Survey and inspection firms keep asking us for a drone that lifts real equipment, and I want us to build one: a heavy-lift battery hexacopter, made to order for one customer at a time, about 60 a year. It has to carry 7 kg and take off at no more than 24.5 kg, so that it stays below the 25 kg line where our customers' paperwork gets harder. Make it 1.6 m between opposite motors. I'd like 90 minutes of hover with nothing on it and 40 minutes with the full load. Instruments are up to 300 mm tall, hang under the belly and need about 100 W from the aircraft.

Crews drive to site in a van. Without tools it should come apart into pieces no more than 1 m long, wide or high. They must be able to swap a damaged arm in the field, and nobody should be able to fly with an arm in the wrong place. It works in summer sun at up to 40 °C. A level landing at 1 m/s with full load mustn't hurt it, and if one motor quits it should still come down under control. The pilot has to see at a distance which end is the nose. Anyone working beside the propellers needs a way to make sure they can't start.

Parts and labour should stay under about €7,000 without the batteries. Each customer wants something slightly different and we sell few, so I don't want much money tied up in tooling before the first order. How and where things get made is up to you.

## Design

**What each rotor has to lift**

At 24.5 kg the aircraft weighs 240 N, so each rotor lifts 40 N in a hover. I want twice that for gusts and climbing, 80 N, and size the structure for 120 N at any motor. If one motor stops, the opposite one can idle and four rotors share the weight at 60 N each, still under 80.

With 7 kg of load, 17.5 kg is left for the aircraft. The packs will take about half of it, so every other piece has to be thin.

**The largest propeller that fits**

Motors 1.6 m apart across a hexagon stand 800 mm from their neighbours. A 28.4 inch folding propeller turns in a circle of about 723 mm and leaves 77 mm between tips. A 24 inch one would leave more room, but hover power rises as the diameter falls, by 28.4/24 = 1.18, and 90 minutes would become 76.

Ideal power at 40 N is 40^1.5 / √(2 × 1.225 × 0.41) = 252 W per rotor. At an assumed 61% overall, six rotors draw about 2.5 kW loaded and 1.5 kW empty. Two packs of 44.4 V and 25 Ah hold 2.2 kWh and weigh 8.7 kg. With 27 Ah they would weigh 9.4 kg, and full load would come to 25.2 kg, over the 25 kg line. Half the voltage would double the 56 A of a loaded hover and quadruple the loss in the same wire.

The propeller sits straight on a 100 rpm/V outrunner. A hover takes about 360 W at 2,500 rpm, or 1.4 N m, against 2 rated. At 80 N it takes about 2.8 N m at 3,500 rpm, against a peak of 3. That is close for an assumed efficiency, so the 80 N must be shown on a test stand. The motor's two 15 × 24 ball bearings carry the thrust. Each 58 g blade pulls at roughly 1.3 kN at full speed, taking its centre of mass at 0.17 m. Its 6 mm shoulder screw is held on both sides, by a milled 7075 hub and a 2.28 mm cap, and shears at 1,300 / (2 × 28) = 23 MPa.

**Arms that leave by hand**

A folding arm keeps its wires in the body, so a broken one means opening the aircraft. I make the whole arm plug in. A turned spigot enters its socket by 28 mm, and a fluted collar on an M60 × 1.5 thread draws its flange home in five turns. The connector mates on the way in.

The arm is a bought carbon tube, 50 mm across with a 0.8 mm wall. At the joint it sees 120 N × 417 mm = 50 N m, or 50,000 / 1,500 = 33 MPa before the screw holes. The key pin lies on top in white anticlockwise arms, below in white clockwise ones, and in the two red arms on the side away from the nose. An arm in a wrong socket would stand upside down or on its side, which nobody can miss. With the red arms' pins on top and below too, a red arm could stand upright in a white one's place and mark the wrong side as the nose.

**A metal cage in a thin skin**

A carbon monocoque would be the lightest body, but it needs moulds and hours of lay-up for each of 60 aircraft. Instead, an aluminium cage carries the loads, and vacuum-formed polycarbonate 0.85 mm thick gives the shape. Forming needs only simple tools and a draft of 4 degrees.

Six milled brackets stand between two laser-cut rings 110 mm apart. A side arm brings 120 N × 672 mm = 81 N m, which pushes the top ring inward and pulls the floor ring outward with about 730 N. The top ring could buckle, so it is a 2.28 mm truss in 6061. The floor ring also takes the landing gear's posts, which bend it, so it is 1.52 mm 7075. Dowels set the bearing of each arm.

Each pod is printed in ASA, which needs no mould, stands sunlight and softens near 100 °C. How hot the motor makes it has still to be worked out. The pod carries only the cover, with speed controller and lamp: the motor bolts to an aluminium mount bonded and pinned into the arm. Air enters at the motor, passes the speed controller's fins and leaves through slots in the cover.

**Legs that give**

In a landing at 1 m/s with the rotors still carrying the weight, the force is v√(km). Legs twice as stiff would raise it by 41%. Two bent arches of 18 × 1 mm tube give about 6.2 N/mm at each foot, so the total is √(24,900 × 24.5) = 780 N, or 195 N a leg. At the clamp that is 195 × 312 / 215 = 283 MPa. 6061 would yield at about 240, so the arches are 7075-T6. This alloy is bent hard, so the tightest bend is R200, which strains the outer wall by 18 / 400 = 4.5%.

The arches aren't drilled. Saddles bonded round them take studs beside the tube, and wing nuts hold the gear on. These clamps load the belly plate and its ribs, hardest when the skids grip. Both are 7075-T6, because 6061 would yield at about half the stress, and the standoffs pressed into the plate are hardened stainless steel.

**Power, signals and a safe stop**

Each pack has a 100 A fuse, and either could carry the 56 A of a loaded hover. A heavy-copper board under the battery deck splits the supply into six branches with 40 A fuses. Two power wires and a signal pair run inside each stub and arm, with grommets at the holes. A separate outlet fused at 4 A feeds the payload.

A latching switch on the tail grounds all six throttle lines, whatever the flight controller sends. The guarded stop on the pilot's transmitter does the same through the control receiver, so the rotors are already safe while someone reaches in to the tail. The satellite receiver stands on a mast at the tail, away from the heavy wiring. Two red arms, red front skid sleeves and a red crest mark the nose. The antenna is white, because a red one would mark the tail as well.

**Building and opening it**

Stub tubes are bonded to brackets and sockets, then the brackets are screwed to the floor ring. Belly plate, boards, posts and ribs go into the lower shell, and the frame is lowered onto them. The top ring follows, then the upper shell is bonded on. Legs, deck, packs and arms come last, and the propellers after them.

From then on, service is through the hatch: four thumb screws free the lid, and once the packs are out, four screws at its corners free the deck. The bonded shell saves weight, but a bent frame can't be taken out whole.

**Check against the brief**

- Take-off at 24.5 kg with 7 kg: to be tested. The pieces add up to about 17.0 kg, and wire, glue and paint to about 0.5 kg, so full load gives 17.0 + 0.5 + 7 = 24.5 kg. That leaves nothing to spare, which is the price of metal and formed plastic in place of carbon lay-up. A finished aircraft must be weighed before it carries 7 kg, and anything over must come off its own pieces, because the load stays at 7 kg.
- 1.6 m between opposite motors: met, at 2 × 800 mm.
- 90 minutes empty: missed. At 17.5 kg it draws about 1.5 kW, and even packs flown flat would last only about 89 minutes; with a fifth kept in reserve it hovers for about 71. 90 would take 1.5 × 1.5 / 0.8 = 2.8 kWh in the same weight. Will 71 do for the buyer?
- 40 minutes loaded: to be tested; about 41 by calculation at 24.5 kg, with 100 W for the payload and 80% of the packs used. At 40 °C the air is 8% thinner and hovering takes 4% more power, which leaves just under 40, so the packs must hold a little more in the same weight.
- Payload 300 mm tall: met. About 400 mm is free below the wing nuts, and about 360 in the hardest squat.
- 100 W for the payload: met; 4 A at 36 V, with the packs nearly empty, is 144 W.
- Apart without tools, nothing over 1 m: met. The body on its legs is about 870 × 850 × 705 mm, and an arm with its propeller on is at most about 810 mm long and 725 wide.
- Arm swap in the field: met, by the collar. The key makes four kinds of arm, white and red of each hand, so a crew needs a spare of each to replace any arm.
- No arm in the wrong place: met, by the key. A red arm stands upright only in its own socket, and a white one only in the two of its hand, where it flies the same. Anywhere else an arm stands upside down or on its side.
- 40 °C in the sun: to be tested, once the heat of the motors, the speed controllers and the packs in their closed shell is worked out.
- Level landing at 1 m/s: missed on grass, and to be tested on smooth ground. The arches have margin, about 383 MPa against about 500 even if the rotors stop carrying at touchdown, but this is the frame's limit. If the skids grip, as they do in grass, or the aircraft lands 10 degrees off level, the plates may still yield at their clamps, even in 7075-T6. The clamps must be worked out for such a landing.
- One motor out: to be tested. Thrust suffices, but the two rotors next to the stopped one turn the same way and the other two against them, so levelling the aircraft also turns it. The flight controller must therefore be set to give up the heading and land it level while it turns, which isn't in the model yet.
- Nose visible at a distance: to be tested. Nothing at the tail is red.
- Propellers that can't start during ground work: met by the latched tail switch, with the transmitter's stop set first, because the switch is reached from between the rear propellers.
- €7,000: not costed. Formed skins, printed pods, laser-cut plates and bought tubes serve it, and leave only the two shells and the lid to need moulds, not costed either.

Two more weak spots stay open. The frame's and arms' lowest vibrations are estimated at 11 to 27 Hz, below the 35 to 42 Hz of a hovering rotor, so the rotors pass through them when they start. How hard that shakes the aircraft must be worked out, and the arms or frame stiffened if it is too much. The motors and vents are open for cooling, so this isn't an aircraft for rain. Does the buyer need one? Then the pods need shields.

**Open points**

The model that follows has no clamps worked out for a landing in grass, no packs for 90 minutes and no flight controller setting for a landing with a motor out.

- Holding up its release: the weighing, the buyer's answers on hover time and rain, plates at the clamps, the sums for vibration and heat, landing with a motor out, the other tests still to be done, and the costing.

design.py (build123d, millimetres) builds the pieces and their assembly, and ends with product, the parts list, where each made piece names the folder of its shop programs. Its other words: bodies: what moves as one, the first standing still; joins: how the copies of a body hold; joints: a tree, each at 0 in the pose drawn; stops: copies that meet at the end of a range; cables: drawn only; order: each copy with the way it comes from, and how far; show: about six seconds of the product at work; carries: the load of its use; yearly: how many are made in a year; spec: the ratings, loads, sizes and flows of such a product; drives: what moves each axis; tools: tool points with their payload; balances: it walks, flies, swims or balances. Part 1 of 3:

FILE: design.py
"""Heavy-lift hexacopter: 1600 mm wheelbase, rated for 24.5 kg at take-off with a load of 7 kg. The nose points to -y."""
import functools
import math

from build123d import *


# ---- Layout. Shell, frame and arms are drawn about the arms' plane, which is also the shell's seam.
ARM_Z = 533
ROTOR_R = 800
BEARINGS = (0, 60, 120, 180, 240, 300)
SIDE_BEARINGS, RED_BEARINGS = (0, 180), (240, 300)
PROPELLER_ANGLES = (93, 136, 29, 97, 139, 36)
SPINS = (1, -1, 1, -1, 1, -1)  # 1 is anticlockwise from above
FOLD = (-109, 155)  # of a blade, back and forward
SHEET, RING_T, TOP_RING_T = 1.21, 1.52, 2.28
GLUE = 0.2  # on the diameter of a bonded sleeve
M3_CLOSE, M3_CLEAR, M4_CLEAR = 3.1, 3.4, 4.5
DOWEL_D, DOWEL_L = 3, 6
DOWEL_TIGHT, DOWEL_FREE = DOWEL_D - 0.03, DOWEL_D + 0.1  # reamed where the pin is pressed in, drilled in the rings
TUBE_WALL, STUB_TUBE_D, ARM_D = 0.8, 56.6, 50  # roll-wrapped carbon tubes
STANDOFF_HOLE, STANDOFF_H = 4.2, 8  # self-clinching standoffs and nuts M3

SKIN, BOND_LINE = 0.85, 0.15
LAP, LAP_T, LAP_GAP = 6, 1, 0.2  # strips inside the seam reach so far into each half
LAP_SIDE, LAP_FLANK, LAP_END = 134, 88, 84  # and end so far from the stubs' tips, where the tubes take over
LAP_NOSE = (12, 97)  # the nose's strips, from its middle
DRAFT = 4
# Control rows, nose to tail: y, half width at the seam, shoulder x and z, foot of the spine x and z, its riser, crown z, chine x, keel z (None: the flat belly)
HULL = [(-355, 8, 6, 4, 4, 4, 1, 5, 5, -5),
        (-353, 34, 28, 14, 18, 16, 3, 22, 21, -19),
        (-332, 68, 62, 27, 42, 31, 6, 41, 46, -36),
        (-290, 100, 91, 39, 57, 45, 9, 61, 72, -54),
        (-232, 136, 118, 57, 72, 62, 13, 86, 102, -76),
        (-165, 165, 138, 74, 90, 79, 16, 108, 134, None),
        (-108, 178, 149, 82, 103, 86, 16, 116, 154, None),
        (-35, 183, 156, 87, 113, 90, 16, 121, 158, None),
        (35, 183, 158, 88, 117, 90, 16, 122, 158, None),
        (104, 181, 156, 86, 116, 88, 16, 118, 156, None),
        (160, 174, 149, 81, 110, 83, 15, 110, 144, None),
        (225, 158, 133, 68, 97, 71, 12, 92, 120, -78),
        (278, 124, 102, 46, 72, 48, 7, 60, 86, -48),
        (306, 56, 44, 20, 30, 21, 3, 27, 38, -23),
        (309, 10, 8, 4, 5, 4, 1, 5, 7, -5)]
STUB_END, STUB_D, STUB_ROOT_D = 359.5, STUB_TUBE_D + 2 * (SKIN + LAP_GAP), 64
# Reach of each stub's blend: to its left, up and down, to its right
FLARES = {0: (76, 38, 76), 60: (28, 24, 52), 120: (52, 24, 28), 180: (76, 38, 76), 240: (24, 21, 64), 300: (64, 21, 24)}
# Outlines are halves, front to back
HATCH_EDGE, HATCH_CORNER = [(90, -152), (105, -100), (114, 20), (112, 110), (102, 156)], 20
LID_EDGE, LID_CORNER = [(96, -182), (117, -100), (126, 20), (124, 130), (106, 196)], 14
LID_GAP, LID_SKIN, LID_HOLE = 1, 1, M4_CLEAR  # the lid lies on the heads of its rivet nuts
LID_SCREWS = [(-61, -167), (61, -167), (-82, 174), (82, 174)]
SEAL_INSET, SEAL_W, SEAL_T = 2, 6, 1.5  # foam tape, squeezed by a third to the gap
RIVET_NUT_HOLE = 6
CREST_EDGE = [(0, -152), (22, -136), (44, -62), (63, 28), (86, 140), (72, 140), (30, 34), (0, -34)]
CREST_H, CREST_WALL, CREST_RIM = 6, 1, 3

# ---- Antenna
MAST_Y, MAST_D, MAST_HOLE = 266, 30, 12
MAST_WALL, MAST_HOLLOW = 1.5, (74, 124)  # between the screws at its two ends
MAST_SCREWS = [(-10.5, MAST_Y), (10.5, MAST_Y)]
MAST_PAD, MAST_PAD_T = (72, 60), 2  # backs the skin against a knock on the antenna
ARMING_SWITCH_AT, ARMING_SWITCH_HOLE, ARMING_SWITCH_PANEL = (-36, 262), 12.2, 4  # on the tail, beside the mast and on its pad
TAIL_HOLES = [([(0, MAST_Y)], MAST_HOLE), (MAST_SCREWS, M3_CLEAR), ([ARMING_SWITCH_AT], ARMING_SWITCH_HOLE)]
ANTENNA_SCREWS, ANTENNA_BOSS_D, INSERT = [(0, -33), (-29, 29), (29, 29)], 8, (4, 4)  # resin doesn't melt, so the inserts are bonded
ANTENNA_Z, ANTENNA_SEAM, ANTENNA_WALL = 135, 13, 1.2
GNSS, GNSS_Z = (44, 50, 14), 8
ANTENNA_PLAN, ANTENNA_CORNER = [(31, -52), (58, 52)], 20
ANTENNA_ROWS = [(0, 0.8), (3, 0.9), (8, 0.97), (14, 1), (22, 0.99), (29, 0.94), (34, 0.85), (36, 0.76)]  # height, share of the plan

# ---- Inner frame
BRACKET_HALF, BRACKET_T, BRACKET_W, BRACKET_WAIST, BRACKET_FOOT_W = 55, 12, 57, 8, 32
BRACKET_FOOT, BRACKET_RAIL, BRACKET_BOSS, BRACKET_BORE, BRACKET_WINDOW_R = 4.5, 2.2, 20, 52.8, 3.5
BRACKET_RIM, BRACKET_RIM_W, BRACKET_RIM_R = 10, 48, 8  # the end of the bore has two flats, for the screws
BRACKET_SCREW_Y, BRACKET_DOWEL_Y, DOWEL_OUT = 5, 11.5, 2  # in each foot; the dowels set the arm's bearing
SIDE_ROOT, END_ROOT = 128, 186  # where the stub tubes begin
POST_D, POST_L, POST_THREAD = 8, 40, 12
POST_X, ARCH_Y, PAYLOAD_Y, STUD_OFFSET = 110, 94, 45, 13  # the studs stand beside the arches, which are not drilled
POSTS = [(sx * POST_X, sy * y) for y in (ARCH_Y - STUD_OFFSET, PAYLOAD_Y) for sy in (-1, 1) for sx in (-1, 1)]
RING_Z = -BRACKET_HALF - RING_T
FLOOR_Z = RING_Z - POST_L
BELLY = FLOOR_Z - SHEET - SKIN
BELLY_WASHER_D, LEG_PAD_D, HARD_POINT = 14, 22, FLOOR_Z - 2 * SHEET  # legs and payload are clamped to metal, through holes in the skin
LEG_PADS = [(sx * POST_X, sy * (ARCH_Y - STUD_OFFSET / 2)) for sy in (-1, 1) for sx in (-1, 1)]
BELLY_PLATE, BELLY_RIM, BELLY_BAR, BELLY_BAR_Y = (246, 204), (102, 86), 13, -6
# The rings' outlines are quarters. In flight the arms push the top ring inward, and each of its sides is a truss; they pull the floor ring, which has a cross tie and takes the legs' posts
TOP_EDGE, TOP_OPENING = [(150, 10), (114, 154), (78, 175)], [(95, 138), (78, 152)]  # wide ends and corners keep it square when two opposite arms carry nothing
TOP_WINDOW, TOP_WINDOW_R, TOP_SLOT, TOP_SLOT_X = [(100, 18), (135, 18), (100, 128)], 4, (14, 24), 107
FLOOR_EDGE, FLOOR_OPENING = [(131, 100), (109, 154), (78, 172), (62, 163)], [(84, 5), (103, 26), (103, 88)]
FLOOR_WINDOW, FLOOR_WINDOW_Y = (124, 34), 117
RIB_L, RIB_TABS, RIB_TAB_W, SLOT_PLAY = 232, (-74, 0, 74), 14, 0.2
PACK_WAY, SIGNAL_WAY, BRANCH_WAY, RIB_HOLE_Z = 20, 56, 92, FLOOR_Z + POST_L / 2  # holes in the ribs, to each side
CABLE_HOLE, CABLE_HOLE_IN = 20, 26  # in ribs and floor ring, wide enough for a branch's plug; the ring's lie so far inside each stub tube
GROMMET_D, GROMMET_BORE, GROMMET_PANEL, GROMMET_LIP = 25, 15, 1.5, 2
BATTERY, BATTERY_HANDLE = (90, 205, 125), (20, 70, 14)
DECK, DECK_WINDOW, DECK_WINDOW_PITCH = (186, 242), (70, 38), 46
DECK_SCREWS = [(sx * 72, sy * 115) for sy in (-1, 1) for sx in (-1, 1)]
STOP_Y, STOP_W, STOP_H, STOP_R, STOP_RELIEF, STOP_CORNER = BATTERY[1] / 2 + 0.5, 92, 16, 1.5, 2, 4  # the deck's ends are bent up, and hold the packs fore and aft
FUSE, FUSE_X, FUSE_Z, FUSE_LEAD = (22, 28, 52), 60, -14, 22  # on the back of each pack
STRAP_Y, STRAP_W, STRAP_T = 52, 25, 1.5
BATTERY_SOCKETS, BATTERY_SOCKET, BATTERY_SOCKET_PITCH, BATTERY_SOCKET_T = [(-26, 146), (26, 146)], (26, 13), 36, 3
BOARD, BOARD_T, BOARD_CORNER, BOARD_Y, BOARD_HOLES = (136, 74), 2.4, 4, 41, (126, 64)
TRAY, TRAY_Y, TRAY_HOLES, DAMPER_H = (112, 54), -42, (100, 42), 8
CONTROLLER, PORT = (84, 44, 14), (10, 4, 5)  # a keyed socket is so wide, deep and high
RADIO, RADIO_AT, RECEIVER, RECEIVER_AT = (56, 30, 13), (-30, -149), (46, 26, 11), (32, -149)
AERIAL_D, AERIAL_OUT, TAIL_AERIAL_AT, TAIL_AERIAL_FOOT = 8, 28, (0, 188), (14, 5)
# Terminals and plugs of the power board, from its middle
BRANCH_X, BRANCH_Y, BRANCH_PITCH, BRANCH_CONTACT, SIGNAL_X, SIGNAL_Y = 59, (-18.5, 0, 18.5), 7.2, 67, 50, -5
INLET_Y, INLET_PITCH = 29.5, 15
BRANCH_FUSES, FUSE_PEG_HOLE = [(side * 45.5, y + side * BRANCH_PITCH / 2) for side in (-1, 1) for y in BRANCH_Y], 2.4
PLUG_Y, SUPPLY_X, STOP_X, RADIO_SUPPLY_Y, OUTLET_AT = -33, 26, 13.5, 10, (51, 31.5)
PAYLOAD_SOCKET_AT, PAYLOAD_SOCKET_HOLE, PAYLOAD_TAB_W, PAYLOAD_PIN_PCD = (SIGNAL_WAY, 118), 16.2, 23, 5.5  # behind the rear arch, clear of the payload
BELLY_HOLES = [(LEG_PADS, LEG_PAD_D + 1.5), (POSTS[4:], BELLY_WASHER_D + 2), ([PAYLOAD_SOCKET_AT], PAYLOAD_TAB_W + 2)]

# ---- Arm coupling, along the arm from the socket's face
FACE_R = 383
SOCKET_START, SOCKET_SHOULDER, SOCKET_LIP, SOCKET_LIP_D = -39.5, -14.5, 7, 48
COLLAR_THREAD, COLLAR_PITCH, COLLAR_TURNS = 60, 1.5, 5  # anodised on both sides, greased, and tightened by hand only
ARM_PULL = 36  # once off its thread, the collar slides back this far, over the arm's screws, and the arm is drawn out
COLLAR_START, COLLAR_END, COLLAR_D, COLLAR_BORE, COLLAR_MOUTH_D = -23, 5, 65, 53.8, 62
FLUTES, FLUTE_D, FLUTE_DEPTH, FLUTE_START = 24, 6.35, 0.7, -18
SPIGOT_D, SPIGOT_FIT, SPIGOT_MOUTH, SPIGOT_THROAT, SPIGOT_BORE = 52.5, 0.05, 50.4, 49.4, 46.4
NOSE_START, FLANGE_D, FLANGE_T, NECK_D, SPIGOT_END = -28, 57.5, 2.5, 53.5, 30
SPIGOT_RIM, SPIGOT_RIM_BORE = 24, 41.4
# The key fills its slot 8 before the arm is home, and the connector meets at 7. It lies on top in the white anticlockwise arms, below in the white clockwise ones, and in the red ones on the side away from the nose
KEY_X, KEY_SLOT, KEY_TOP = -8, DOWEL_D + 0.1, 28.5
CONNECTOR_MATE, CONNECTOR_PLAY, CONNECTOR_FLOAT = 7, 1, 0.5  # the halves stay apart when the flange seats, and the receptacle floats sideways
ORING_CORD = 1.5  # both rings are greased, and squeezed to 1.25
SEAL_RING_X, SEAL_RING_BORE, SEAL_GROOVE = -11.5, 52, 2  # in the socket's bore, past the key slot
LOCK_RING_X, LOCK_RING_BORE, LOCK_GROOVE = -11.25, 58, 2.5  # under the collar's skirt, so that the collar doesn't shake loose
CARRIER_T, CARRIER_H, CARRIER_LUG, CARRIER_PIN_HOLE, PLUG_SEAT = 2.66, 5.7, (11, 3.4), 3.2, -13
CONNECTOR, CONNECTOR_FLANGE, CONNECTOR_TAIL, CONNECTOR_PITCH = (22, 15), (38, 19, 2), 8, 30
STUB_SCREW_X, ARM_SCREW_X, SCREW_ANGLES = -36, 27, (45, 135, 225, 315)
STUB_SCREW_WINDOW = 7  # in the skin: the head bears on the tube
ROOT_SCREW_X, ROOT_SCREW_ANGLES = 15, (90, 270)  # from the stub tube's inner end

POD_TOP, POD_BOTTOM, POD_WALL, POD_RIM = 37, -39, 1, 1.5
POD_FLAT_R = 49
POD_PROFILE = [(POD_FLAT_R, POD_TOP), (53.5, 28), (57, 8), (58, -12), (57, -27), (54, -36), (POD_FLAT_R, POD_BOTTOM)]
POD_MOUTH, POD_NECK, POD_NECK_D, POD_FLARE, POD_BLEND = 92, 76, 51.4, 3, 8
POD_KEY = (7, 7, 6)  # two ledges that lie under the mount's flanges and stop against its step
COVER_D, COVER_T, COVER_LEDGE_D, COVER_SCREW_R, COVER_SCREW_ANGLES = 92, 0.91, 87, 42, (30, 150, 270)
VENT_W, VENTS, SIDE_VENT_X, SIDE_VENT_L = 3.5, [(-23.5, 56), (-29.5, 42), (-35.5, 22)], 36.5, 26  # y and length; air comes in at the motor and leaves past the speed controller
LAMP, LAMP_Y = (34, 12), 29
ESC, ESC_Y, ESC_PITCH, ESC_FINS, ESC_FIN_H = (60, 32, 15), -3, 48, 9, 5
MOUNT_START, MOUNT_SHOULDER, MOUNT_BAND, MOUNT_BORE_END, MOUNT_STEP, MOUNT_END = -84, -60, 3, -48, -46, 20
MOUNT_BORE, MOUNT_DECK, MOUNT_UNDER, MOUNT_POCKET, MOUNT_POCKET_X = 46.2, 2, 0, (73, 40), -18.5
MOUNT_ROOT_R = 3  # where seat and flanges leave the round: the rotor shakes them twice a turn
CROSS_PIN_X, CROSS_PIN_D, CROSS_PIN_HOLE, CROSS_PIN_L = -70, 4, 4.1, ARM_D - 0.2  # through tube and mount, under the pod's neck: it holds the rotor's axis upright
MOTOR_Z, MOTOR_D, MOTOR_H = 12, 87, 29
MOTOR_PCD, HUB_PCD = 36, 23  # four M4 in the base and four M3 in the bell, the pattern of 87 mm drone motors
MOTOR_PILOT = 10

# ---- Propeller
HUB_Z = MOTOR_Z + MOTOR_H
HUB_H, HUB_FOOT_D, HUB_W, HUB_SEAT, HUB_COUNTERBORE, HUB_HOLLOW = 12, 32, 18, 4, 6.5, 14
PIVOT_R, PIVOT_D, PIVOT_L, PIVOT_THREAD, PIVOT_HOLE = 31, 6, 16, 9.5, 6.03
WASHER_D, WASHER_T, BLADE_ROOT_T, BLADE_ROOT_R, CAP_T, CAP_D = 18, 0.5, 7, 12, TOP_RING_T, 35
# The pivot's shoulder passes the whole hub, and its nut is tight against the shoulder's end; a wave washer, in what room is left, gives the blade its friction
HUB_PLATE, WAVE_WASHER_T, PIVOT_WASHER_T = 5, 0.5, 1
CAP_Z = PIVOT_L - HUB_PLATE - CAP_T
BLADE_Z = CAP_Z - WASHER_T - BLADE_ROOT_T / 2
# Control rows from the pivot out: x, y of the leading and the trailing edge, their z, thickness
BLADE = [(0, 11, -11, 0, 0, 6.4), (14, 12.5, -12, 0, 0, 6.4), (30, 13, -26, 1.5, -8, 6), (52, 13.5, -41, 3, -17, 5.5), (80, 13.5, -49, 3.5, -18, 5),
         (112, 13.5, -49, 4.5, -14, 4.6), (152, 13.5, -38, 4.5, -9, 4), (200, 13, -31, 4.5, -4.5, 3.4), (245, 12.5, -26, 4.5, -1.5, 2.8),
         (282, 12, -23, 4.5, 0, 2.4), (305, 12, -21, 4.5, 0.5, 2.2), (319, 11, -21, 4, 0, 2.2), (326, 0, -21, -4, -7, 2.2), (330, -10, -20, -12, -13, 2)]

# ---- Landing gear
LEG_D, LEG_WALL = 18, 1
ARCH_FLAT, ARCH_BENDS = 117, [(37, 200), (39, 400)]  # half the flat top; angle and radius of each bend, the first eased for the hard tube
SADDLE_L, SADDLE_T, SADDLE_EAR = 12, 2, 5  # two halves are bonded round the arch at each stud, which passes through their ears
STUD_L, STUD_IN = 40, 8
ARCH_Z = ARM_Z + HARD_POINT - SADDLE_T - LEG_D / 2
SKID_D, SKID_WALL, SKID_L, SLEEVE_D, SLEEVE_END = 12, 1, 812, 22, 395
SLEEVE_BORE, SKID_Z = SKID_D - 1, SLEEVE_D / 2
TEE_D, TEE_TOP, TEE_BOTTOM, TEE_SEAT, TEE_ROUND, TEE_SCREW_Z = 22, 36, -9.5, 11, 7, 27
BUSH_D, BUSH_L, BUSH_BORE, BUSH_FIT = 15, 34, 12.2, 0.06
TIP_L, TIP_IN = 18, 14
LEG_ANGLE = sum(angle for angle, _ in ARCH_BENDS)

sin = lambda degrees: math.sin(math.radians(degrees))
cos = lambda degrees: math.cos(math.radians(degrees))
polar = lambda r, degrees: (r * cos(degrees), r * sin(degrees))
corners = lambda size, y=0: [(sx * size[0] / 2, y + sy * size[1] / 2) for sy in (-1, 1) for sx in (-1, 1)]
square = lambda pcd: [polar(pcd / 2, a) for a in (45, 135, 225, 315)]
root_of = lambda bearing: SIDE_ROOT if bearing in SIDE_BEARINGS else END_ROOT
UP, DOWN = (Align.CENTER, Align.CENTER, Align.MIN), (Align.CENTER, Align.CENTER, Align.MAX)

in_feet = lambda y: [tuple(Vector(root_of(b) - BRACKET_T / 2, s * y).rotate(Axis.Z, b))[:2] for b in BEARINGS for s in (-1, 1)]
BRACKET_SCREWS, BRACKET_DOWELS = in_feet(BRACKET_SCREW_Y), in_feet(BRACKET_DOWEL_Y)
RIB_HOLES_X = sorted(s * x for x in (PACK_WAY, SIGNAL_WAY, BRANCH_WAY) for s in (-1, 1))
CABLE_HOLES = [polar(root_of(b) - CABLE_HOLE_IN, b) for b in BEARINGS]
BATTERY_SOCKET_SCREWS = [(x + s * BATTERY_SOCKET_PITCH / 2, y) for x, y in BATTERY_SOCKETS for s in (-1, 1)]
CLINCH_NUTS = DECK_SCREWS + BATTERY_SOCKET_SCREWS
STANDOFFS = corners(BOARD_HOLES, BOARD_Y) + corners(TRAY_HOLES, TRAY_Y)
KNEE_X = ARCH_FLAT + ARCH_BENDS[0][1] * sin(ARCH_BENDS[0][0]) + ARCH_BENDS[1][1] * (sin(LEG_ANGLE) - sin(ARCH_BENDS[0][0]))
KNEE_Z = ARCH_Z - ARCH_BENDS[0][1] * (1 - cos(ARCH_BENDS[0][0])) - ARCH_BENDS[1][1] * (cos(ARCH_BENDS[0][0]) - cos(LEG_ANGLE))
SHIN = (KNEE_Z - SKID_Z) / sin(LEG_ANGLE) - TEE_SEAT
SKID_X = KNEE_X + (SHIN + TEE_SEAT) * cos(LEG_ANGLE)


# ================================================================ Sculpted surfaces
def curve(points, t):
    """The point at t on the cubic B-spline of these control points; t runs from 0 at the first to len(points) - 1 at the last."""
    p = [points[0] * 2 - points[1], *points, points[-1] * 2 - points[-2]]
    k = min(int(t), len(points) - 2)
    s = t - k
    return (p[k] * (1 - s) ** 3 + p[k + 1] * (3 * s ** 3 - 6 * s * s + 4) + p[k + 2] * (3 * s * (1 + s - s * s) + 1) + p[k + 3] * s ** 3) / 6


def arch_through(net, v, steps, out):
    """The section at v through a control net, moved outward by out, with both ends on z = 0."""
    here, ahead = ([curve(list(column), t) for column in zip(*net)] for t in (v, v + 0.001))
    row = []
    for u in (k / steps for k in range(steps * (len(here) - 1) + 1)):
        p = curve(here, u)
        row.append(p + (curve(ahead, u) - p).cross(curve(here, u + 0.001) - p).normalized() * out)
    return [Vector(p.X, p.Y, 0) if k in (0, len(row) - 1) else p for k, p in enumerate(row)]


def lofted(rows):
    """The solid under a loft through arches that stand on z = 0; the first and the last arch are flat."""
    top = Shell.make_loft([Wire(Edge.make_spline(row, parameters=list(range(len(row))))) for row in rows]).face()
    ends = [e for e in top.edges() if abs((e @ 0.5).Z) > 0.5]
    sills = [Edge.make_line(e @ 0, e @ 1) for e in ends]
    floor = Face(Wire([e for e in top.edges() if e not in ends] + sills))
    return Solid(Shell([top, floor, *(Face(Wire(pair)) for pair in zip(ends, sills))])).fix()


@functools.cache
def hull(side, out):
    """The upper (side 1) or lower (side -1) half of the body without its stubs, grown by out."""
    lean, net = math.tan(math.radians(DRAFT)), []
    for y, wide, sx, sz, fx, fz, riser, crown, chine, keel in HULL:
        if side > 0:
            camber = crown - fz - riser
            half = [(wide, 0), (wide - sz / 2 * lean, sz / 4), (sx + (wide - sx) * 0.35, sz * 0.8), (sx, sz), (sx - (sx - fx) * 0.3, sz + (fz - sz) * 0.6),
                    (fx + riser * 0.3, fz), (fx, fz + riser * 0.1), (fx - riser * 0.7, fz + riser), (fx - riser * 1.6, crown - camber * 0.75),
                    (fx * 0.45, crown - camber * 0.15), (0, crown)]
        else:
            keel = keel or BELLY
            half = [(wide, 0), (wide + keel / 4 * lean, keel / 4), (chine + (wide - chine) * 0.45, keel * 0.7), (chine, keel), (chine * 0.82, keel), (chine / 2, keel), (0, keel)]
        net.append([Vector(x * way * side, y, z) for way, points in ((1, half), (-1, half[-2::-1])) for x, z in points])
    rows = [arch_through(net, v / 2, 2, out) for v in range(2 * len(net) - 1)]
    for k, way in ((0, -1), (-1, 1)):
        rows[k] = [Vector(p.X, HULL[k][0] + way * (out - abs(p.Z) * lean * 3), p.Z) for p in rows[k]]
    return lofted(rows)


@functools.cache
def outer_face(side):
    return hull(side, 0).faces().sort_by(SortBy.AREA)[-1]


@functools.cache
def stub_net(side, bearing):
    """Control rings of half a stub along +x, from the collar to where its flare sinks into the body."""
    wall, columns, step = outer_face(side).rotate(Axis.Z, -bearing), [], 15
    meets = lambda y, z: max(p.X for p, _ in wall.find_intersection_points(Axis((0, y, z + 0.1 * side), (1, 0, 0))))
    tip, root = (d / 2 * 3 / (2 + cos(step)) for d in (STUB_D, STUB_ROOT_D))
    for angle in range(0, 181, step):
        y, z = cos(angle) * side, sin(angle) * side
        flare = FLARES[bearing][0 if y > 0 else 2] * y * y + FLARES[bearing][1] * z * z
        corner, foot = (meets(r * y, r * z) for r in (root, root + flare))
        neck = corner + flare * min((STUB_END - corner) / 130, 1)
        rings = [(STUB_END + 4 + (neck - STUB_END - 4) * k / 4, tip if k < 4 else (tip + root) / 2) for k in range(5)]
        rings += [(corner + flare * (0.1 + 0.14 * y * y), root + flare * (0.04 + 0.12 * y * y)), (foot - 1, root + flare), (foot - 24, root + flare + 10 * y * y)]
        columns.append([Vector(x, r * y, r * z) for x, r in rings])
    return [list(ring) for ring in zip(*columns)]


@functools.cache
def stub(side, bearing, out):
    """Half a stub, grown by out; it ends on a slanted plane inside the body."""
    net = stub_net(side, bearing)
    rows = [arch_through(net, v / 2, 1, out) for v in range(2 * len(net) - 1)]
    a, top, b = (net[-1][k] for k in (0, len(net[-1]) // 2, -1))
    slant = (top - a).cross(b - a)
    flat = lambda p: a.X - (slant.Y * (p.Y - a.Y) + slant.Z * p.Z) / slant.X
    sunk = max(flat(p) - p.X for p in net[-1]) + 10 - 3 * out
    return lofted([*rows, [Vector(flat(p) - sunk, p.Y, p.Z) for p in rows[-1]]]).rotate(Axis.Z, bearing)


@functools.cache
def half_body(side, out):
    """Half of the body with its six stubs, grown by out."""
    with BuildPart() as body:
        add(hull(side, out))
        add([stub(side, bearing, out) for bearing in BEARINGS])
    return body.part


@functools.cache
def on_back(x, y, out=0):
    """The plane that touches the body's back over (x, y), lifted by out."""
    point, _ = outer_face(1).find_intersection_points(Axis((x, y, 0), (0, 0, 1)))[0]
    normal = outer_face(1).normal_at(point)
    return Plane(point + normal * out, x_dir=Vector(0, 1, 0).cross(normal), z_dir=normal)


def outline(half, corner, inset=0):
    """A flat shape, symmetric about x = 0, with round corners."""
    with BuildSketch(mode=Mode.PRIVATE) as shape:
        Polygon(*half, *[(-x, y) for x, y in half[::-1] if x], align=None)
        fillet(shape.vertices(), corner)
        if inset:
            offset(amount=-inset)
    return shape.sketch


def radial(x, angle, radius):
    """The plane on a tube along x, at that angle from its top, looking outward."""
    way = Vector(0, -sin(angle), cos(angle))
    return Plane(Vector(x, 0, 0) + way * radius, x_dir=(1, 0, 0), z_dir=way)


def stub_screw_seats(side):
    return [Rot(0, 0, b) * radial(FACE_R + STUB_SCREW_X, a, STUB_D / 2).location for b in BEARINGS for a in SCREW_ANGLES if cos(a) * side > 0]


# ================================================================ Shell, lid and antenna
def half_shell(side):
    with BuildPart(mode=Mode.PRIVATE) as shell:
        add(half_body(side, 0))
        add(half_body(side, -SKIN), mode=Mode.SUBTRACT)
        with BuildSketch(Plane.XY.offset(side * BOND_LINE / 2)):
            RegularPolygon(STUB_END, 6, major_radius=False, rotation=30)
        extrude(amount=200 * side, mode=Mode.INTERSECT)
        with Locations(*stub_screw_seats(side)):
            Cylinder(STUB_SCREW_WINDOW / 2, 8, mode=Mode.SUBTRACT)
    return shell.part


def make_upper_shell():
    skin = half_shell(1)
    with BuildPart() as shell:
        add(skin)
        with BuildSketch():
            add(outline(HATCH_EDGE, HATCH_CORNER))
        extrude(amount=200, mode=Mode.SUBTRACT)
        for spots, d in [(LID_SCREWS, RIVET_NUT_HOLE), *TAIL_HOLES]:
            with Locations(*[on_back(*spot) for spot in spots]):
                Cylinder(d / 2, 10, mode=Mode.SUBTRACT)
    return shell.part


def make_lower_shell():
    skin = half_shell(-1)
    with BuildPart() as shell:
        add(skin)
        for spots, d in BELLY_HOLES:
            with Locations(*[(*spot, BELLY) for spot in spots]):
                Cylinder(d / 2, 10, mode=Mode.SUBTRACT)
    return shell.part


def seam_strip(start, *clear):
    """The strip behind the shell's seam, from the stub at this bearing to the next. It is bonded into the lower half, and guides the upper one."""
    outer, inner, ends = half_body(1, -SKIN - LAP_GAP), half_body(1, -SKIN - LAP_GAP - LAP_T), (start, start + 60)
    with BuildPart() as strip:
        with BuildSketch():
            Polygon((0, 0), *[polar(ROTOR_R, b) for b in ends], align=None)
            for bearing, radius in zip(ends, clear):
                with Locations(polar(STUB_END, bearing)):
                    Circle(radius, mode=Mode.SUBTRACT)
        extrude(amount=LAP)
        add(outer, mode=Mode.INTERSECT)
        add(inner, mode=Mode.SUBTRACT)
        mirror(about=Plane.XY)
    return strip.part


def make_rear_strip():
    return seam_strip(0, LAP_SIDE, LAP_FLANK)


def make_tail_strip():
    return seam_strip(60, LAP_END, LAP_END)


def make_nose_strip():
    """One to each side of the nose's tip."""
    whole = seam_strip(240, LAP_END, LAP_END)
    with BuildPart() as strip:
        add(whole)
        split(bisect_by=Plane.YZ.offset(LAP_NOSE[0]))
        split(bisect_by=Plane.YZ.offset(LAP_NOSE[1]), keep=Keep.BOTTOM)
    return strip.part


def make_front_strip():
    return seam_strip(300, LAP_FLANK, LAP_SIDE)


def layer(plan, inner, outer):
    """What lies over a plan between two offsets of the body's back."""
    with BuildPart(mode=Mode.PRIVATE) as skin:
        extrude(plan.moved(Pos(0, 0, 30)), amount=170, dir=(0, 0, 1))
        add(hull(1, outer), mode=Mode.INTERSECT)
        add(hull(1, inner), mode=Mode.SUBTRACT)
    return skin.part


def make_lid():
    skin = layer(outline(LID_EDGE, LID_CORNER), LID_GAP, LID_GAP + LID_SKIN)
    with BuildPart() as lid:
        add(skin)
        with Locations(*[on_back(*spot) for spot in LID_SCREWS]):
            Cylinder(LID_HOLE / 2, 14, mode=Mode.SUBTRACT)
    return lid.part


def make_lid_seal():
    return layer(outline(LID_EDGE, LID_CORNER, SEAL_INSET) - outline(LID_EDGE, LID_CORNER, SEAL_INSET + SEAL_W), 0, SEAL_T)


def crest_plan(inset):
    with BuildSketch(mode=Mode.PRIVATE) as plan:
        Polygon(*CREST_EDGE, *[(-x, y) for x, y in CREST_EDGE[::-1] if x], align=None)
        fillet(plan.vertices().filter_by(lambda v: v.Y < 100 and abs(v.X) > 40 or v.Y > 0 and abs(v.X) < 40), 300)
        fillet(plan.vertices().filter_by(lambda v: v.Y < -130), 20)
        fillet(plan.vertices().filter_by(lambda v: abs(v.X) < 1 and v.Y > -100), 12)
        fillet(plan.vertices().filter_by(lambda v: v.Y > 130), 5)
        if inset:
            offset(amount=-inset)
    return plan.sketch


def make_crest():
    seat = LID_GAP + LID_SKIN + 0.1
    body, hollow = layer(crest_plan(0), seat, seat + CREST_H), layer(crest_plan(CREST_RIM), 0, seat + CREST_H - CREST_WALL)
    with BuildPart() as crest:
        add(body)
        top = crest.faces().filter_by(GeomType.BSPLINE).sort_by(SortBy.AREA)[-2:].sort_by(Axis.Z)[-1]
        fillet(top.edges(), 3)
        add(hollow, mode=Mode.SUBTRACT)
    return crest.part


def make_mast():
    back = hull(1, 0.1)
    with BuildPart() as mast:
        with BuildSketch(Plane.XZ.offset(-MAST_Y)):
            with BuildLine():
                Polyline((MAST_D / 2, 88), (MAST_D / 2, ANTENNA_Z), (0, ANTENNA_Z), (0, 40), (MAST_D / 2 + 5, 40))
                TangentArc((MAST_D / 2, 88), (MAST_D / 2 + 5, 40), tangent=(0, -1))
            make_face()
        revolve(axis=Axis((0, MAST_Y, 0), (0, 0, 1)))
        add(back, mode=Mode.SUBTRACT)
        with Locations((0, MAST_Y, 0)):
            Cylinder(MAST_HOLE / 2, ANTENNA_Z, align=UP, mode=Mode.SUBTRACT)
        with BuildSketch(Plane.XZ.offset(-MAST_Y)):
            (low, high), r = MAST_HOLLOW, MAST_D / 2 - MAST_WALL
            Polygon((0, low), (MAST_HOLE / 2, low), (r, low + r - MAST_HOLE / 2), (r, high), (0, high), align=None)
        revolve(axis=Axis((0, MAST_Y, 0), (0, 0, 1)), mode=Mode.SUBTRACT)
        with Locations(*[on_back(*spot) for spot in MAST_SCREWS]):
            Cylinder(1.15, 20, mode=Mode.SUBTRACT)
        with Locations(*[(x, y, ANTENNA_Z) for x, y in MAST_SCREWS]):
            Hole(1.15, 10)
    return mast.part


def make_mast_pad():
    with BuildSketch() as plan:
        with Locations((0, MAST_Y)):
            Ellipse(MAST_PAD[0] / 2, MAST_PAD[1] / 2)
        with Locations(ARMING_SWITCH_AT):
            Circle(ARMING_SWITCH_HOLE)
    skin = layer(plan.sketch, -SKIN - 0.1 - MAST_PAD_T, -SKIN - 0.1)
    with BuildPart() as pad:
        add(skin)
        with Locations(on_back(*ARMING_SWITCH_AT, -ARMING_SWITCH_PANEL)):  # a flat seat for the switch's nut
            Cylinder(ARMING_SWITCH_HOLE / 2 + 3, MAST_PAD_T, align=UP)
        for spots, d in TAIL_HOLES:
            with Locations(*[on_back(*spot) for spot in spots]):
                Cylinder(d / 2, 14, mode=Mode.SUBTRACT)
    return pad.part


def antenna_body(inset):
    top = ANTENNA_ROWS[-1][0]
    plan = outline(ANTENNA_PLAN, ANTENNA_CORNER).face()
    with BuildPart(mode=Mode.PRIVATE) as body:
        loft([scale(plan, share - inset / 40, about=(0, 0, 0), mode=Mode.PRIVATE).moved(Pos(0, 0, inset + z * (1 - 2 * inset / top))) for z, share in ANTENNA_ROWS])
    return body.part


def make_antenna_tray():
    outer, inner = antenna_body(0), antenna_body(ANTENNA_WALL)
    with BuildPart() as tray:
        add(outer)
        add(inner, mode=Mode.SUBTRACT)
        split(bisect_by=Plane.XY.offset(ANTENNA_SEAM), keep=Keep.BOTTOM)
        Cylinder(MAST_HOLE / 2, 8, mode=Mode.SUBTRACT)
        with Locations(*[(x, 0) for x, _ in MAST_SCREWS], *ANTENNA_SCREWS):
            Cylinder(M3_CLEAR / 2, 8, mode=Mode.SUBTRACT)
        with Locations((0, 0, 1)), GridLocations(34, 40, 2, 2):  # feet for the receiver
            Cylinder(3, GNSS_Z - 1, align=UP)
    return tray.part


def make_antenna_cap():
    outer, inner = antenna_body(0), antenna_body(ANTENNA_WALL)
    with BuildPart() as cap:
        add(outer)
        add(inner, mode=Mode.SUBTRACT)
        split(bisect_by=Plane.XY.offset(ANTENNA_SEAM))
        with Locations(*[(*spot, ANTENNA_WALL) for spot in ANTENNA_SCREWS]):
            Cylinder(ANTENNA_BOSS_D / 2, ANTENNA_ROWS[-1][0] - 1.5 * ANTENNA_WALL, align=UP)
            Cylinder(INSERT[0] / 2 + 0.05, INSERT[1], align=UP, mode=Mode.SUBTRACT)
            Cylinder(M3_CLEAR / 2, INSERT[1] + 2, align=UP, mode=Mode.SUBTRACT)
    return cap.part


# ================================================================ Inner frame
def holes(spots, d):
    """Circles at these spots, to be cut from a sketch."""
    return [Pos(*spot) * Circle(d / 2, mode=Mode.PRIVATE) for spot in spots]


def rib_slots():
    return [Pos(x, s * ARCH_Y) * Rectangle(RIB_TAB_W + SLOT_PLAY, SHEET + SLOT_PLAY, mode=Mode.PRIVATE) for x in RIB_TABS for s in (-1, 1)]


def quartered(quarter, corner):
    """A flat shape, symmetric about x = 0 and y = 0, with round corners."""
    return outline([(x, -y) for x, y in quarter[::-1]] + quarter, corner)


def make_belly_plate():
    (rim_x, rim_y), bar = BELLY_RIM, BELLY_BAR / 2
    with BuildPart() as plate:
        with BuildSketch():
            RectangleRounded(*BELLY_PLATE, 10)
            with Locations((PAYLOAD_SOCKET_AT[0], PAYLOAD_SOCKET_AT[1] - PAYLOAD_TAB_W / 2)):
                SlotCenterToCenter(PAYLOAD_TAB_W, PAYLOAD_TAB_W, rotation=90)
            for way, (pitch, _) in ((1, BOARD_HOLES), (-1, TRAY_HOLES)):  # a bar is left under each row of standoffs
                near, far, x = BELLY_BAR_Y + way * bar, way * rim_y, pitch / 2
                for left, right in ((-rim_x, -x - bar), (bar - x, x - bar), (x + bar, rim_x)):
                    with Locations(((left + right) / 2, (near + far) / 2)):
                        RectangleRounded(right - left, abs(far - near), 8, mode=Mode.SUBTRACT)
            add(holes(POSTS, M4_CLEAR) + holes(STANDOFFS, STANDOFF_HOLE) + holes([PAYLOAD_SOCKET_AT], PAYLOAD_SOCKET_HOLE) + rib_slots(), mode=Mode.SUBTRACT)
        extrude(amount=SHEET)
    return plate.part


def make_belly_washer():
    return plain_tube(BELLY_WASHER_D, M4_CLEAR, SHEET)


def make_leg_pad():
    """About its stud; it reaches over the arch, and takes a landing straight into the rib above."""
    with BuildPart() as pad:
        with BuildSketch():
            with Locations((0, -STUD_OFFSET / 2)):
                Circle(LEG_PAD_D / 2)
            Circle(M4_CLEAR / 2, mode=Mode.SUBTRACT)
        extrude(amount=SHEET)
    return pad.part


def make_floor_rib():
    with BuildPart() as rib:
        with BuildSketch():
            Rectangle(RIB_L, POST_L)
            with Locations(*[(x, 0) for x in RIB_TABS]):
                Rectangle(RIB_TAB_W, POST_L + 2 * SHEET - 0.4)
            add(holes([(x, 0) for x in RIB_HOLES_X], CABLE_HOLE), mode=Mode.SUBTRACT)
        extrude(amount=SHEET)
    return rib.part


def make_floor_ring():
    opening, (tab_x, tab_y) = outline(FLOOR_OPENING, 6), TAIL_AERIAL_AT
    with BuildPart() as ring:
        with BuildSketch():
            add(quartered(FLOOR_EDGE, 4))
            with Locations((tab_x, tab_y - 15)):
                SlotCenterToCenter(30, TAIL_AERIAL_FOOT[0], rotation=90)
            add([opening, opening.rotate(Axis.Z, 180)], mode=Mode.SUBTRACT)
            with GridLocations(0, 2 * FLOOR_WINDOW_Y, 1, 2):
                RectangleRounded(*FLOOR_WINDOW, 8, mode=Mode.SUBTRACT)
            with Locations(*BATTERY_SOCKETS):
                Rectangle(BATTERY_SOCKET[0] + 0.4, BATTERY_SOCKET[1] + 0.4, mode=Mode.SUBTRACT)
            add(holes(CABLE_HOLES, CABLE_HOLE) + holes(CLINCH_NUTS, STANDOFF_HOLE) + holes(POSTS, M4_CLEAR), mode=Mode.SUBTRACT)
            add(holes(BRACKET_SCREWS, M3_CLEAR) + holes(BRACKET_DOWELS, DOWEL_FREE) + rib_slots(), mode=Mode.SUBTRACT)
        extrude(amount=RING_T)
    return ring.part


def make_top_ring():
    with BuildSketch() as windows:
        Polygon(*TOP_WINDOW, align=None)
        fillet(windows.vertices(), TOP_WINDOW_R)
        mirror(about=Plane.XZ)
        mirror(about=Plane.YZ)
    with BuildPart() as ring:
        with BuildSketch():
            add(quartered(TOP_EDGE, 4))
            add([quartered(TOP_OPENING, 10), windows.sketch], mode=Mode.SUBTRACT)
            with GridLocations(2 * TOP_SLOT_X, 0, 2, 1):
                RectangleRounded(*TOP_SLOT, 4, mode=Mode.SUBTRACT)
            add(holes(BRACKET_SCREWS, M3_CLEAR) + holes(BRACKET_DOWELS, DOWEL_FREE), mode=Mode.SUBTRACT)
        extrude(amount=TOP_RING_T)
    return ring.part


STOP_BEND_Y = STOP_Y - STOP_R


def deck_plan():
    """What stays flat of the deck."""
    with BuildSketch(mode=Mode.PRIVATE) as plan:
        RectangleRounded(*DECK, 14)
        with GridLocations(0, DECK[1], 1, 2):
            Rectangle(STOP_W + 2 * STOP_RELIEF, DECK[1] - 2 * STOP_BEND_Y, mode=Mode.SUBTRACT)
        with GridLocations(STOP_W + STOP_RELIEF, 2 * STOP_BEND_Y, 2, 2):
            SlotOverall(3 * STOP_RELIEF, STOP_RELIEF, rotation=90, mode=Mode.SUBTRACT)
        with GridLocations(DECK[0], 2 * STRAP_Y, 2, 2):
            RectangleRounded(DECK[0] - 2 * BATTERY[0], STRAP_W + 5, 2, mode=Mode.SUBTRACT)
        with GridLocations(BATTERY[0], DECK_WINDOW_PITCH, 2, 4):
            RectangleRounded(*DECK_WINDOW, 8, mode=Mode.SUBTRACT)
        add(holes(CABLE_HOLES[::3], GROMMET_D + 2) + holes(DECK_SCREWS, M3_CLEAR), mode=Mode.SUBTRACT)
    return plan.sketch


def make_deck():
    plan = deck_plan()
    with BuildPart() as stop:
        with BuildSketch(Plane.YZ):
            with Locations((STOP_BEND_Y, SHEET + STOP_R)):
                Circle(STOP_R + SHEET)
                Circle(STOP_R, mode=Mode.SUBTRACT)
                Rectangle(STOP_H, STOP_H, align=(Align.MIN, Align.MAX), mode=Mode.INTERSECT)
            with Locations((STOP_Y, SHEET + STOP_R)):
                Rectangle(SHEET, STOP_H - SHEET - STOP_R, align=(Align.MIN, Align.MIN))
        extrude(amount=STOP_W / 2, both=True)
        fillet(stop.edges().filter_by(Axis.Y).group_by(Axis.Z)[-1], STOP_CORNER)
    with BuildPart() as deck:
        extrude(plan, amount=SHEET, dir=(0, 0, 1))
        add([stop.part, stop.part.rotate(Axis.Z, 180)])
    return deck.part


def make_controller_tray():
    with BuildPart() as tray:
        with BuildSketch():
            RectangleRounded(*TRAY, 6)
            with GridLocations(38, 0, 2, 1):
                RectangleRounded(28, 28, 6, mode=Mode.SUBTRACT)
            add(holes(corners(TRAY_HOLES), M3_CLEAR), mode=Mode.SUBTRACT)
        extrude(amount=SHEET)
    return tray.part


def make_power_board():
    with BuildPart() as board:
        with BuildSketch():
            RectangleRounded(*BOARD, BOARD_CORNER)
            add(holes(corners(BOARD_HOLES), 3.2) + holes(BRANCH_FUSES, FUSE_PEG_HOLE), mode=Mode.SUBTRACT)
        extrude(amount=BOARD_T)
    return board.part


def turned(profile, axis=Axis.Z):
    """A body of revolution from (radius, place along the axis) points, about z or x."""
    with BuildPart(mode=Mode.PRIVATE) as body:
        with BuildSketch(Plane.XZ if axis == Axis.Z else Plane.XY):
            Polygon(*[p if axis == Axis.Z else p[::-1] for p in profile], align=None)
        revolve(axis=axis)
    return body.part


def make_post():
    with BuildPart() as post:
        Cylinder(POST_D / 2, POST_L, align=UP)
        chamfer(post.edges().filter_by(GeomType.CIRCLE), 0.3)
        Cylinder(3.3 / 2, POST_L, align=UP, mode=Mode.SUBTRACT)
        with Locations((0, 0, 0), (0, 0, POST_L - POST_THREAD)):
            Cylinder(4 / 2, POST_THREAD, align=UP, mode=Mode.SUBTRACT)
    return post.part


BOSS_D = STUB_TUBE_D - 2 * TUBE_WALL - GLUE
PLUG_D = ARM_D - 2 * TUBE_WALL - GLUE


def bracket_plan():
    """The ladder frame of a wall bracket, seen along its stub tube."""
    edge = [(BRACKET_W / 2, BRACKET_WAIST), (BRACKET_FOOT_W / 2, BRACKET_HALF)]
    lean = (BRACKET_W - BRACKET_FOOT_W) / 2 / (BRACKET_HALF - BRACKET_WAIST)
    waist, foot = BRACKET_W / 2 - BRACKET_RAIL, BRACKET_FOOT_W / 2 - BRACKET_RAIL + lean * BRACKET_FOOT
    with BuildSketch(mode=Mode.PRIVATE) as plan:
        add(quartered(edge, 2))
        with BuildSketch(mode=Mode.PRIVATE) as windows:
            Polygon((waist, BRACKET_WAIST), (foot, BRACKET_HALF - BRACKET_FOOT), (-foot, BRACKET_HALF - BRACKET_FOOT), (-waist, BRACKET_WAIST), align=None)
            Circle(BRACKET_BORE / 2 + 2, mode=Mode.SUBTRACT)
            fillet(windows.vertices(), BRACKET_WINDOW_R)
        add([windows.sketch, windows.sketch.rotate(Axis.Z, 180)], mode=Mode.SUBTRACT)
        Circle(BRACKET_BORE / 2, mode=Mode.SUBTRACT)
    return plan.sketch


def bracket_rim_bore():
    with BuildSketch(mode=Mode.PRIVATE) as bore:
        Circle(BRACKET_BORE / 2)
        Rectangle(BRACKET_RIM_W, 2 * BRACKET_BORE, mode=Mode.INTERSECT)
        fillet(bore.vertices().filter_by(lambda v: abs(v.Y) > 1), BRACKET_RIM_R)
    return bore.sketch


def bracket_feet(y):
    """The planes, looking outward, of four holes in a bracket's feet."""
    return [Plane((-BRACKET_T / 2, sy * y, sz * BRACKET_HALF), z_dir=(0, 0, sz)) for sz in (-1, 1) for sy in (-1, 1)]

def make_wall_bracket():
    plan, rim_bore = Plane.YZ * bracket_plan(), Plane.YZ * bracket_rim_bore()
    boss = turned([(BRACKET_BORE / 2, 0), (BOSS_D / 2, 0), (BOSS_D / 2, BRACKET_BOSS - 0.3), (BOSS_D / 2 - 0.3, BRACKET_BOSS),
                   (0, BRACKET_BOSS), (0, BRACKET_RIM), (BRACKET_BORE / 2, BRACKET_RIM)], Axis.X)
    with BuildPart() as bracket:
        extrude(plan, amount=BRACKET_T, dir=(-1, 0, 0))
        add(boss)
        extrude(rim_bore, amount=BRACKET_BOSS, dir=(1, 0, 0), mode=Mode.SUBTRACT)
        for y, d in ((BRACKET_SCREW_Y, 3), (BRACKET_DOWEL_Y, DOWEL_TIGHT)):
            with Locations(*bracket_feet(y)):
                Cylinder(d / 2, BRACKET_FOOT + 2, align=DOWN, mode=Mode.SUBTRACT)
        with Locations(*[radial(ROOT_SCREW_X, a, BOSS_D / 2) for a in ROOT_SCREW_ANGLES]):
            Cylinder(3 / 2, 12, mode=Mode.SUBTRACT)
    return bracket.part


def carbon_tube(d, length, screws, pins=()):
    """Stock tube, which its supplier cuts to length and drills in one jig. Its holes fit closely, and clock what is bonded into its ends."""
    with BuildPart() as tube:
        with BuildSketch(Plane.YZ):
            Circle(d / 2)
            Circle(d / 2 - TUBE_WALL, mode=Mode.SUBTRACT)
        extrude(amount=length)
        with Locations(*[radial(x, a, d / 2) for x, a in screws]):
            Cylinder(M3_CLOSE / 2, 4, mode=Mode.SUBTRACT)
        for x in pins:
            with Locations((x, 0, 0)):
                Cylinder(CROSS_PIN_HOLE / 2, 2 * d, mode=Mode.SUBTRACT)
    return tube.part


stub_tube_length = lambda root: FACE_R + SOCKET_SHOULDER - root
stub_tube_screws = lambda root: [(ROOT_SCREW_X, a) for a in ROOT_SCREW_ANGLES] + [(FACE_R + STUB_SCREW_X - root, a) for a in SCREW_ANGLES]


def make_side_stub_tube():
    return carbon_tube(STUB_TUBE_D, stub_tube_length(SIDE_ROOT), stub_tube_screws(SIDE_ROOT))


def make_end_stub_tube():
    return carbon_tube(STUB_TUBE_D, stub_tube_length(END_ROOT), stub_tube_screws(END_ROOT))


# ================================================================ Arm coupling
SOCKET_SEAT, KEY_SLOT_END, NOSE_R = SOCKET_START + SOCKET_LIP, KEY_X - 0.3, (SPIGOT_D - SPIGOT_FIT) / 2
SOCKET_OUTSIDE = [(COLLAR_THREAD / 2 - 1, 0), (COLLAR_THREAD / 2, -1), (COLLAR_THREAD / 2, SOCKET_SHOULDER + 0.5), (COLLAR_THREAD / 2 - 0.5, SOCKET_SHOULDER),
                  (BOSS_D / 2, SOCKET_SHOULDER), (BOSS_D / 2, SOCKET_START + 0.5), (BOSS_D / 2 - 0.5, SOCKET_START)]
SOCKET_INSIDE = [(SPIGOT_D / 2 + 0.8, 0), (SPIGOT_D / 2, -2), (SPIGOT_D / 2, SOCKET_SEAT), (SOCKET_LIP_D / 2, SOCKET_SEAT), (SOCKET_LIP_D / 2, SOCKET_START)]


def make_socket():
    body = turned(SOCKET_OUTSIDE + SOCKET_INSIDE[::-1], Axis.X)
    with BuildPart() as socket:
        add(body)
        with BuildSketch(Plane.XY.offset(SPIGOT_D / 2 - 3)):
            SlotCenterToCenter(-2 * KEY_SLOT_END, KEY_SLOT)
        extrude(amount=10, mode=Mode.SUBTRACT)
        with BuildSketch(Plane.YZ.offset(SEAL_RING_X)):
            Circle(SEAL_RING_BORE / 2 + ORING_CORD)
        extrude(amount=SEAL_GROOVE / 2, both=True, mode=Mode.SUBTRACT)
        with BuildSketch(Plane.YZ.offset(LOCK_RING_X)):
            Circle(COLLAR_D / 2)
            Circle(LOCK_RING_BORE / 2, mode=Mode.SUBTRACT)
        extrude(amount=LOCK_GROOVE / 2, both=True, mode=Mode.SUBTRACT)
        with Locations(*[radial(STUB_SCREW_X, a, BOSS_D / 2) for a in SCREW_ANGLES]):
            Cylinder(3 / 2, 12, mode=Mode.SUBTRACT)
    return socket.part


SPIGOT_NOSE = [(NOSE_R - 0.5, NOSE_START), (NOSE_R, NOSE_START + 1.5), (NOSE_R, 0), (FLANGE_D / 2, 0)]
SPIGOT_TAIL = [(FLANGE_D / 2, FLANGE_T), (NECK_D / 2, FLANGE_T), (NECK_D / 2, COLLAR_END - 0.5), (NECK_D / 2 - 0.5, COLLAR_END), (PLUG_D / 2, COLLAR_END),
               (PLUG_D / 2, SPIGOT_END - 0.5), (PLUG_D / 2 - 0.5, SPIGOT_END)]
SPIGOT_INSIDE = [(SPIGOT_MOUTH / 2, NOSE_START), (SPIGOT_MOUTH / 2, PLUG_SEAT), (SPIGOT_THROAT / 2, PLUG_SEAT), (SPIGOT_THROAT / 2, 0), (SPIGOT_BORE / 2, FLANGE_T),
                 (SPIGOT_BORE / 2, SPIGOT_RIM), (SPIGOT_RIM_BORE / 2, SPIGOT_RIM), (SPIGOT_RIM_BORE / 2, SPIGOT_END)]


def make_spigot():
    body = turned(SPIGOT_NOSE + SPIGOT_TAIL + SPIGOT_INSIDE[::-1], Axis.X)
    with BuildPart() as spigot:
        add(body)
        with Locations(radial(KEY_X, 0, NOSE_R)):
            Cylinder(DOWEL_TIGHT / 2, 10, mode=Mode.SUBTRACT)
        with Locations(*[radial(ARM_SCREW_X, a, PLUG_D / 2) for a in SCREW_ANGLES]):
            Cylinder(3 / 2, 12, mode=Mode.SUBTRACT)
    return spigot.part


COLLAR_OUTSIDE = [(COLLAR_D / 2 - 0.5, COLLAR_START), (COLLAR_D / 2, COLLAR_START + 0.5), (COLLAR_D / 2, COLLAR_END - 1.5), (COLLAR_D / 2 - 1.5, COLLAR_END)]
COLLAR_SKIRT_D, COLLAR_THREAD_START, COLLAR_THREAD_END = COLLAR_THREAD + 0.5, -COLLAR_TURNS * COLLAR_PITCH, 0
COLLAR_MOUTH = [(COLLAR_MOUTH_D / 2, COLLAR_START), (COLLAR_MOUTH_D / 2, SOCKET_SHOULDER - 0.5), (COLLAR_SKIRT_D / 2, SOCKET_SHOULDER + 1.5)]
FLUTE_CIRCLE = COLLAR_D / 2 + FLUTE_D / 2 - FLUTE_DEPTH


def make_collar():
    skirt, thread = COLLAR_SKIRT_D / 2, COLLAR_THREAD / 2
    body = turned([*COLLAR_OUTSIDE, (COLLAR_BORE / 2, COLLAR_END), (COLLAR_BORE / 2, FLANGE_T), (skirt, FLANGE_T), (skirt, COLLAR_THREAD_END),
                   (thread, COLLAR_THREAD_END), (thread, COLLAR_THREAD_START), (skirt, COLLAR_THREAD_START), *COLLAR_MOUTH[::-1]], Axis.X)
    with BuildPart() as collar:
        add(body)
        with BuildSketch(Plane.YZ.offset(FLUTE_START)):
            with PolarLocations(FLUTE_CIRCLE, FLUTES):
                Circle(FLUTE_D / 2)
        extrude(amount=COLLAR_END - COLLAR_START, mode=Mode.SUBTRACT)
    return collar.part


def carrier(d, window_play, bore, lug_angles, pin_z):
    """The disc that one half of an arm's connector is screwed to. Its lugs stand in a bore, and a pin or screw enters each at pin_z."""
    (lug_w, lug_t), lug_r = CARRIER_LUG, (bore - GLUE) / 2
    with BuildPart() as disc:
        with BuildSketch():
            Circle(d / 2)
            Rectangle(CONNECTOR[0] + 2 * window_play, CONNECTOR[1] + 2 * window_play, mode=Mode.SUBTRACT)
            with GridLocations(0, CONNECTOR_PITCH, 1, 2):
                SlotOverall(18, 8, mode=Mode.SUBTRACT)
        extrude(amount=CARRIER_T)
        with GridLocations(CONNECTOR_PITCH, 0, 2, 1):
            Cylinder(3, CARRIER_H, align=UP)
            Cylinder(0.9, CARRIER_H, align=UP, mode=Mode.SUBTRACT)
        with BuildSketch():
            for angle in lug_angles:
                with Locations(polar(lug_r, angle)):
                    Rectangle(2 * lug_t, lug_w, rotation=angle)
            Circle(lug_r, mode=Mode.INTERSECT)
        extrude(amount=pin_z + CARRIER_PIN_HOLE)
        with Locations(*[Plane((*polar(lug_r, angle), pin_z), z_dir=(*polar(1, angle), 0)) for angle in lug_angles]):
            Cylinder(CARRIER_PIN_HOLE / 2, 3 * lug_t, mode=Mode.SUBTRACT)
    return disc.part


SOCKET_CARRIER_X, PLUG_CARRIER_X = SOCKET_START - CARRIER_T, PLUG_SEAT - CARRIER_T


def make_socket_carrier():
    """Centred in the socket's lip, and clocked and held by the tips of the four stub screws."""
    return carrier(SPIGOT_D - 1, CONNECTOR_FLOAT, SOCKET_LIP_D, SCREW_ANGLES, STUB_SCREW_X - SOCKET_CARRIER_X)


def make_plug_carrier():
    """Centred in the spigot's mouth, and clocked and held by the key pin."""
    return carrier(SPIGOT_MOUTH - GLUE, 0.15, SPIGOT_THROAT, [90], KEY_X - PLUG_CARRIER_X)


# ================================================================ Arm, pod and hub
ARM_START = FACE_R + COLLAR_END
ARM_L = ROTOR_R + MOUNT_SHOULDER - ARM_START


def make_arm_tube():
    return carbon_tube(ARM_D, ARM_L, [(ARM_SCREW_X - COLLAR_END, a) for a in SCREW_ANGLES], [ROTOR_R + CROSS_PIN_X - ARM_START])


def make_cross_pin():
    with BuildPart() as pin:
        Cylinder(CROSS_PIN_D / 2, CROSS_PIN_L, align=UP)
    return pin.part


def barrel(inset):
    with BuildPart(mode=Mode.PRIVATE) as body:
        with BuildSketch(Plane.XZ):
            with BuildLine():
                side = Spline(*[(r - inset, z) for r, z in POD_PROFILE[:-2]], *[(r - inset, z + inset) for r, z in POD_PROFILE[-2:]])
                Polyline(side @ 1, (0, (side @ 1).Y), (0, POD_TOP), side @ 0)
            make_face()
        revolve()
    return body.part


def make_pod():
    outer, inner, ledge, bore = barrel(0), barrel(POD_WALL), POD_BOTTOM + COVER_T, ARM_D + GLUE
    with BuildPart() as pod:
        add(outer)
        with BuildSketch(Plane.YZ.offset(-POD_NECK)):
            Circle(POD_NECK_D / 2)
        extrude(amount=POD_NECK / 2, taper=-POD_FLARE)
        fillet(pod.edges(Select.NEW), POD_BLEND)
        add(inner, mode=Mode.SUBTRACT)
        with Locations((0, 0, POD_TOP)):
            Cone(POD_FLAT_R + 0.3, POD_FLAT_R - 0.5, POD_RIM, align=DOWN)
            Cylinder(POD_MOUTH / 2, POD_RIM, align=DOWN, mode=Mode.SUBTRACT)
        with Locations((0, 0, ledge)):
            Cone(POD_FLAT_R, POD_FLAT_R + 3, POD_RIM, align=UP)
        with Locations((0, 0, POD_BOTTOM)):
            Cylinder(COVER_D / 2 + 0.3, COVER_T, align=UP, mode=Mode.SUBTRACT)
            Cylinder(COVER_LEDGE_D / 2, 6, align=UP, mode=Mode.SUBTRACT)
        with Locations(*[(*polar(COVER_SCREW_R, a), ledge) for a in COVER_SCREW_ANGLES]):
            Cylinder(3, 7, align=UP)
            Cylinder(0.9, 7, align=UP, mode=Mode.SUBTRACT)
        with Locations((MOUNT_STEP + POD_KEY[0], 0, MOUNT_UNDER - 0.3)), GridLocations(0, MOUNT_POCKET[1] + POD_KEY[1], 1, 2):
            Box(POD_KEY[0] + 5.5, *POD_KEY[1:], align=(Align.MAX, Align.CENTER, Align.MAX))
        with BuildSketch(Plane.YZ.offset(-POD_NECK)):
            Circle(bore / 2)
        extrude(amount=POD_NECK + MOUNT_STEP, mode=Mode.SUBTRACT)
        with BuildSketch(Plane.XZ), Locations((MOUNT_STEP, MOUNT_UNDER)):
            Polygon((0, 0), (0, -MOUNT_ROOT_R), (MOUNT_ROOT_R, 0), align=None)
        extrude(amount=bore / 2, both=True, mode=Mode.SUBTRACT)
    return pod.part


def make_pod_cover():
    with BuildPart() as cover:
        with BuildSketch():
            Circle(COVER_D / 2)
            with Locations((0, LAMP_Y)):
                SlotOverall(LAMP[0] + 0.3, LAMP[1] + 0.3, mode=Mode.SUBTRACT)
            for y, length in VENTS:
                with Locations((0, y)):
                    SlotOverall(length, VENT_W, mode=Mode.SUBTRACT)
            with Locations((0, ESC_Y)), GridLocations(2 * SIDE_VENT_X, 0, 2, 1):
                SlotOverall(SIDE_VENT_L, VENT_W, rotation=90, mode=Mode.SUBTRACT)
            add(holes([polar(COVER_SCREW_R, a) for a in COVER_SCREW_ANGLES], 2.5), mode=Mode.SUBTRACT)
            add(holes([(s * ESC_PITCH / 2, ESC_Y) for s in (-1, 1)], M3_CLEAR), mode=Mode.SUBTRACT)
        extrude(amount=COVER_T)
    return cover.part


MOUNT_CENTRE_HOLE, MOUNT_POCKET_R, MOUNT_LEAD_HOLE, MOUNT_LEAD_X = 22, 7, 18, -31
MOUNT_PLUG = [(PLUG_D / 2 - 0.3, MOUNT_START), (PLUG_D / 2, MOUNT_START + 0.5), (PLUG_D / 2, MOUNT_SHOULDER), (ARM_D / 2, MOUNT_SHOULDER)]
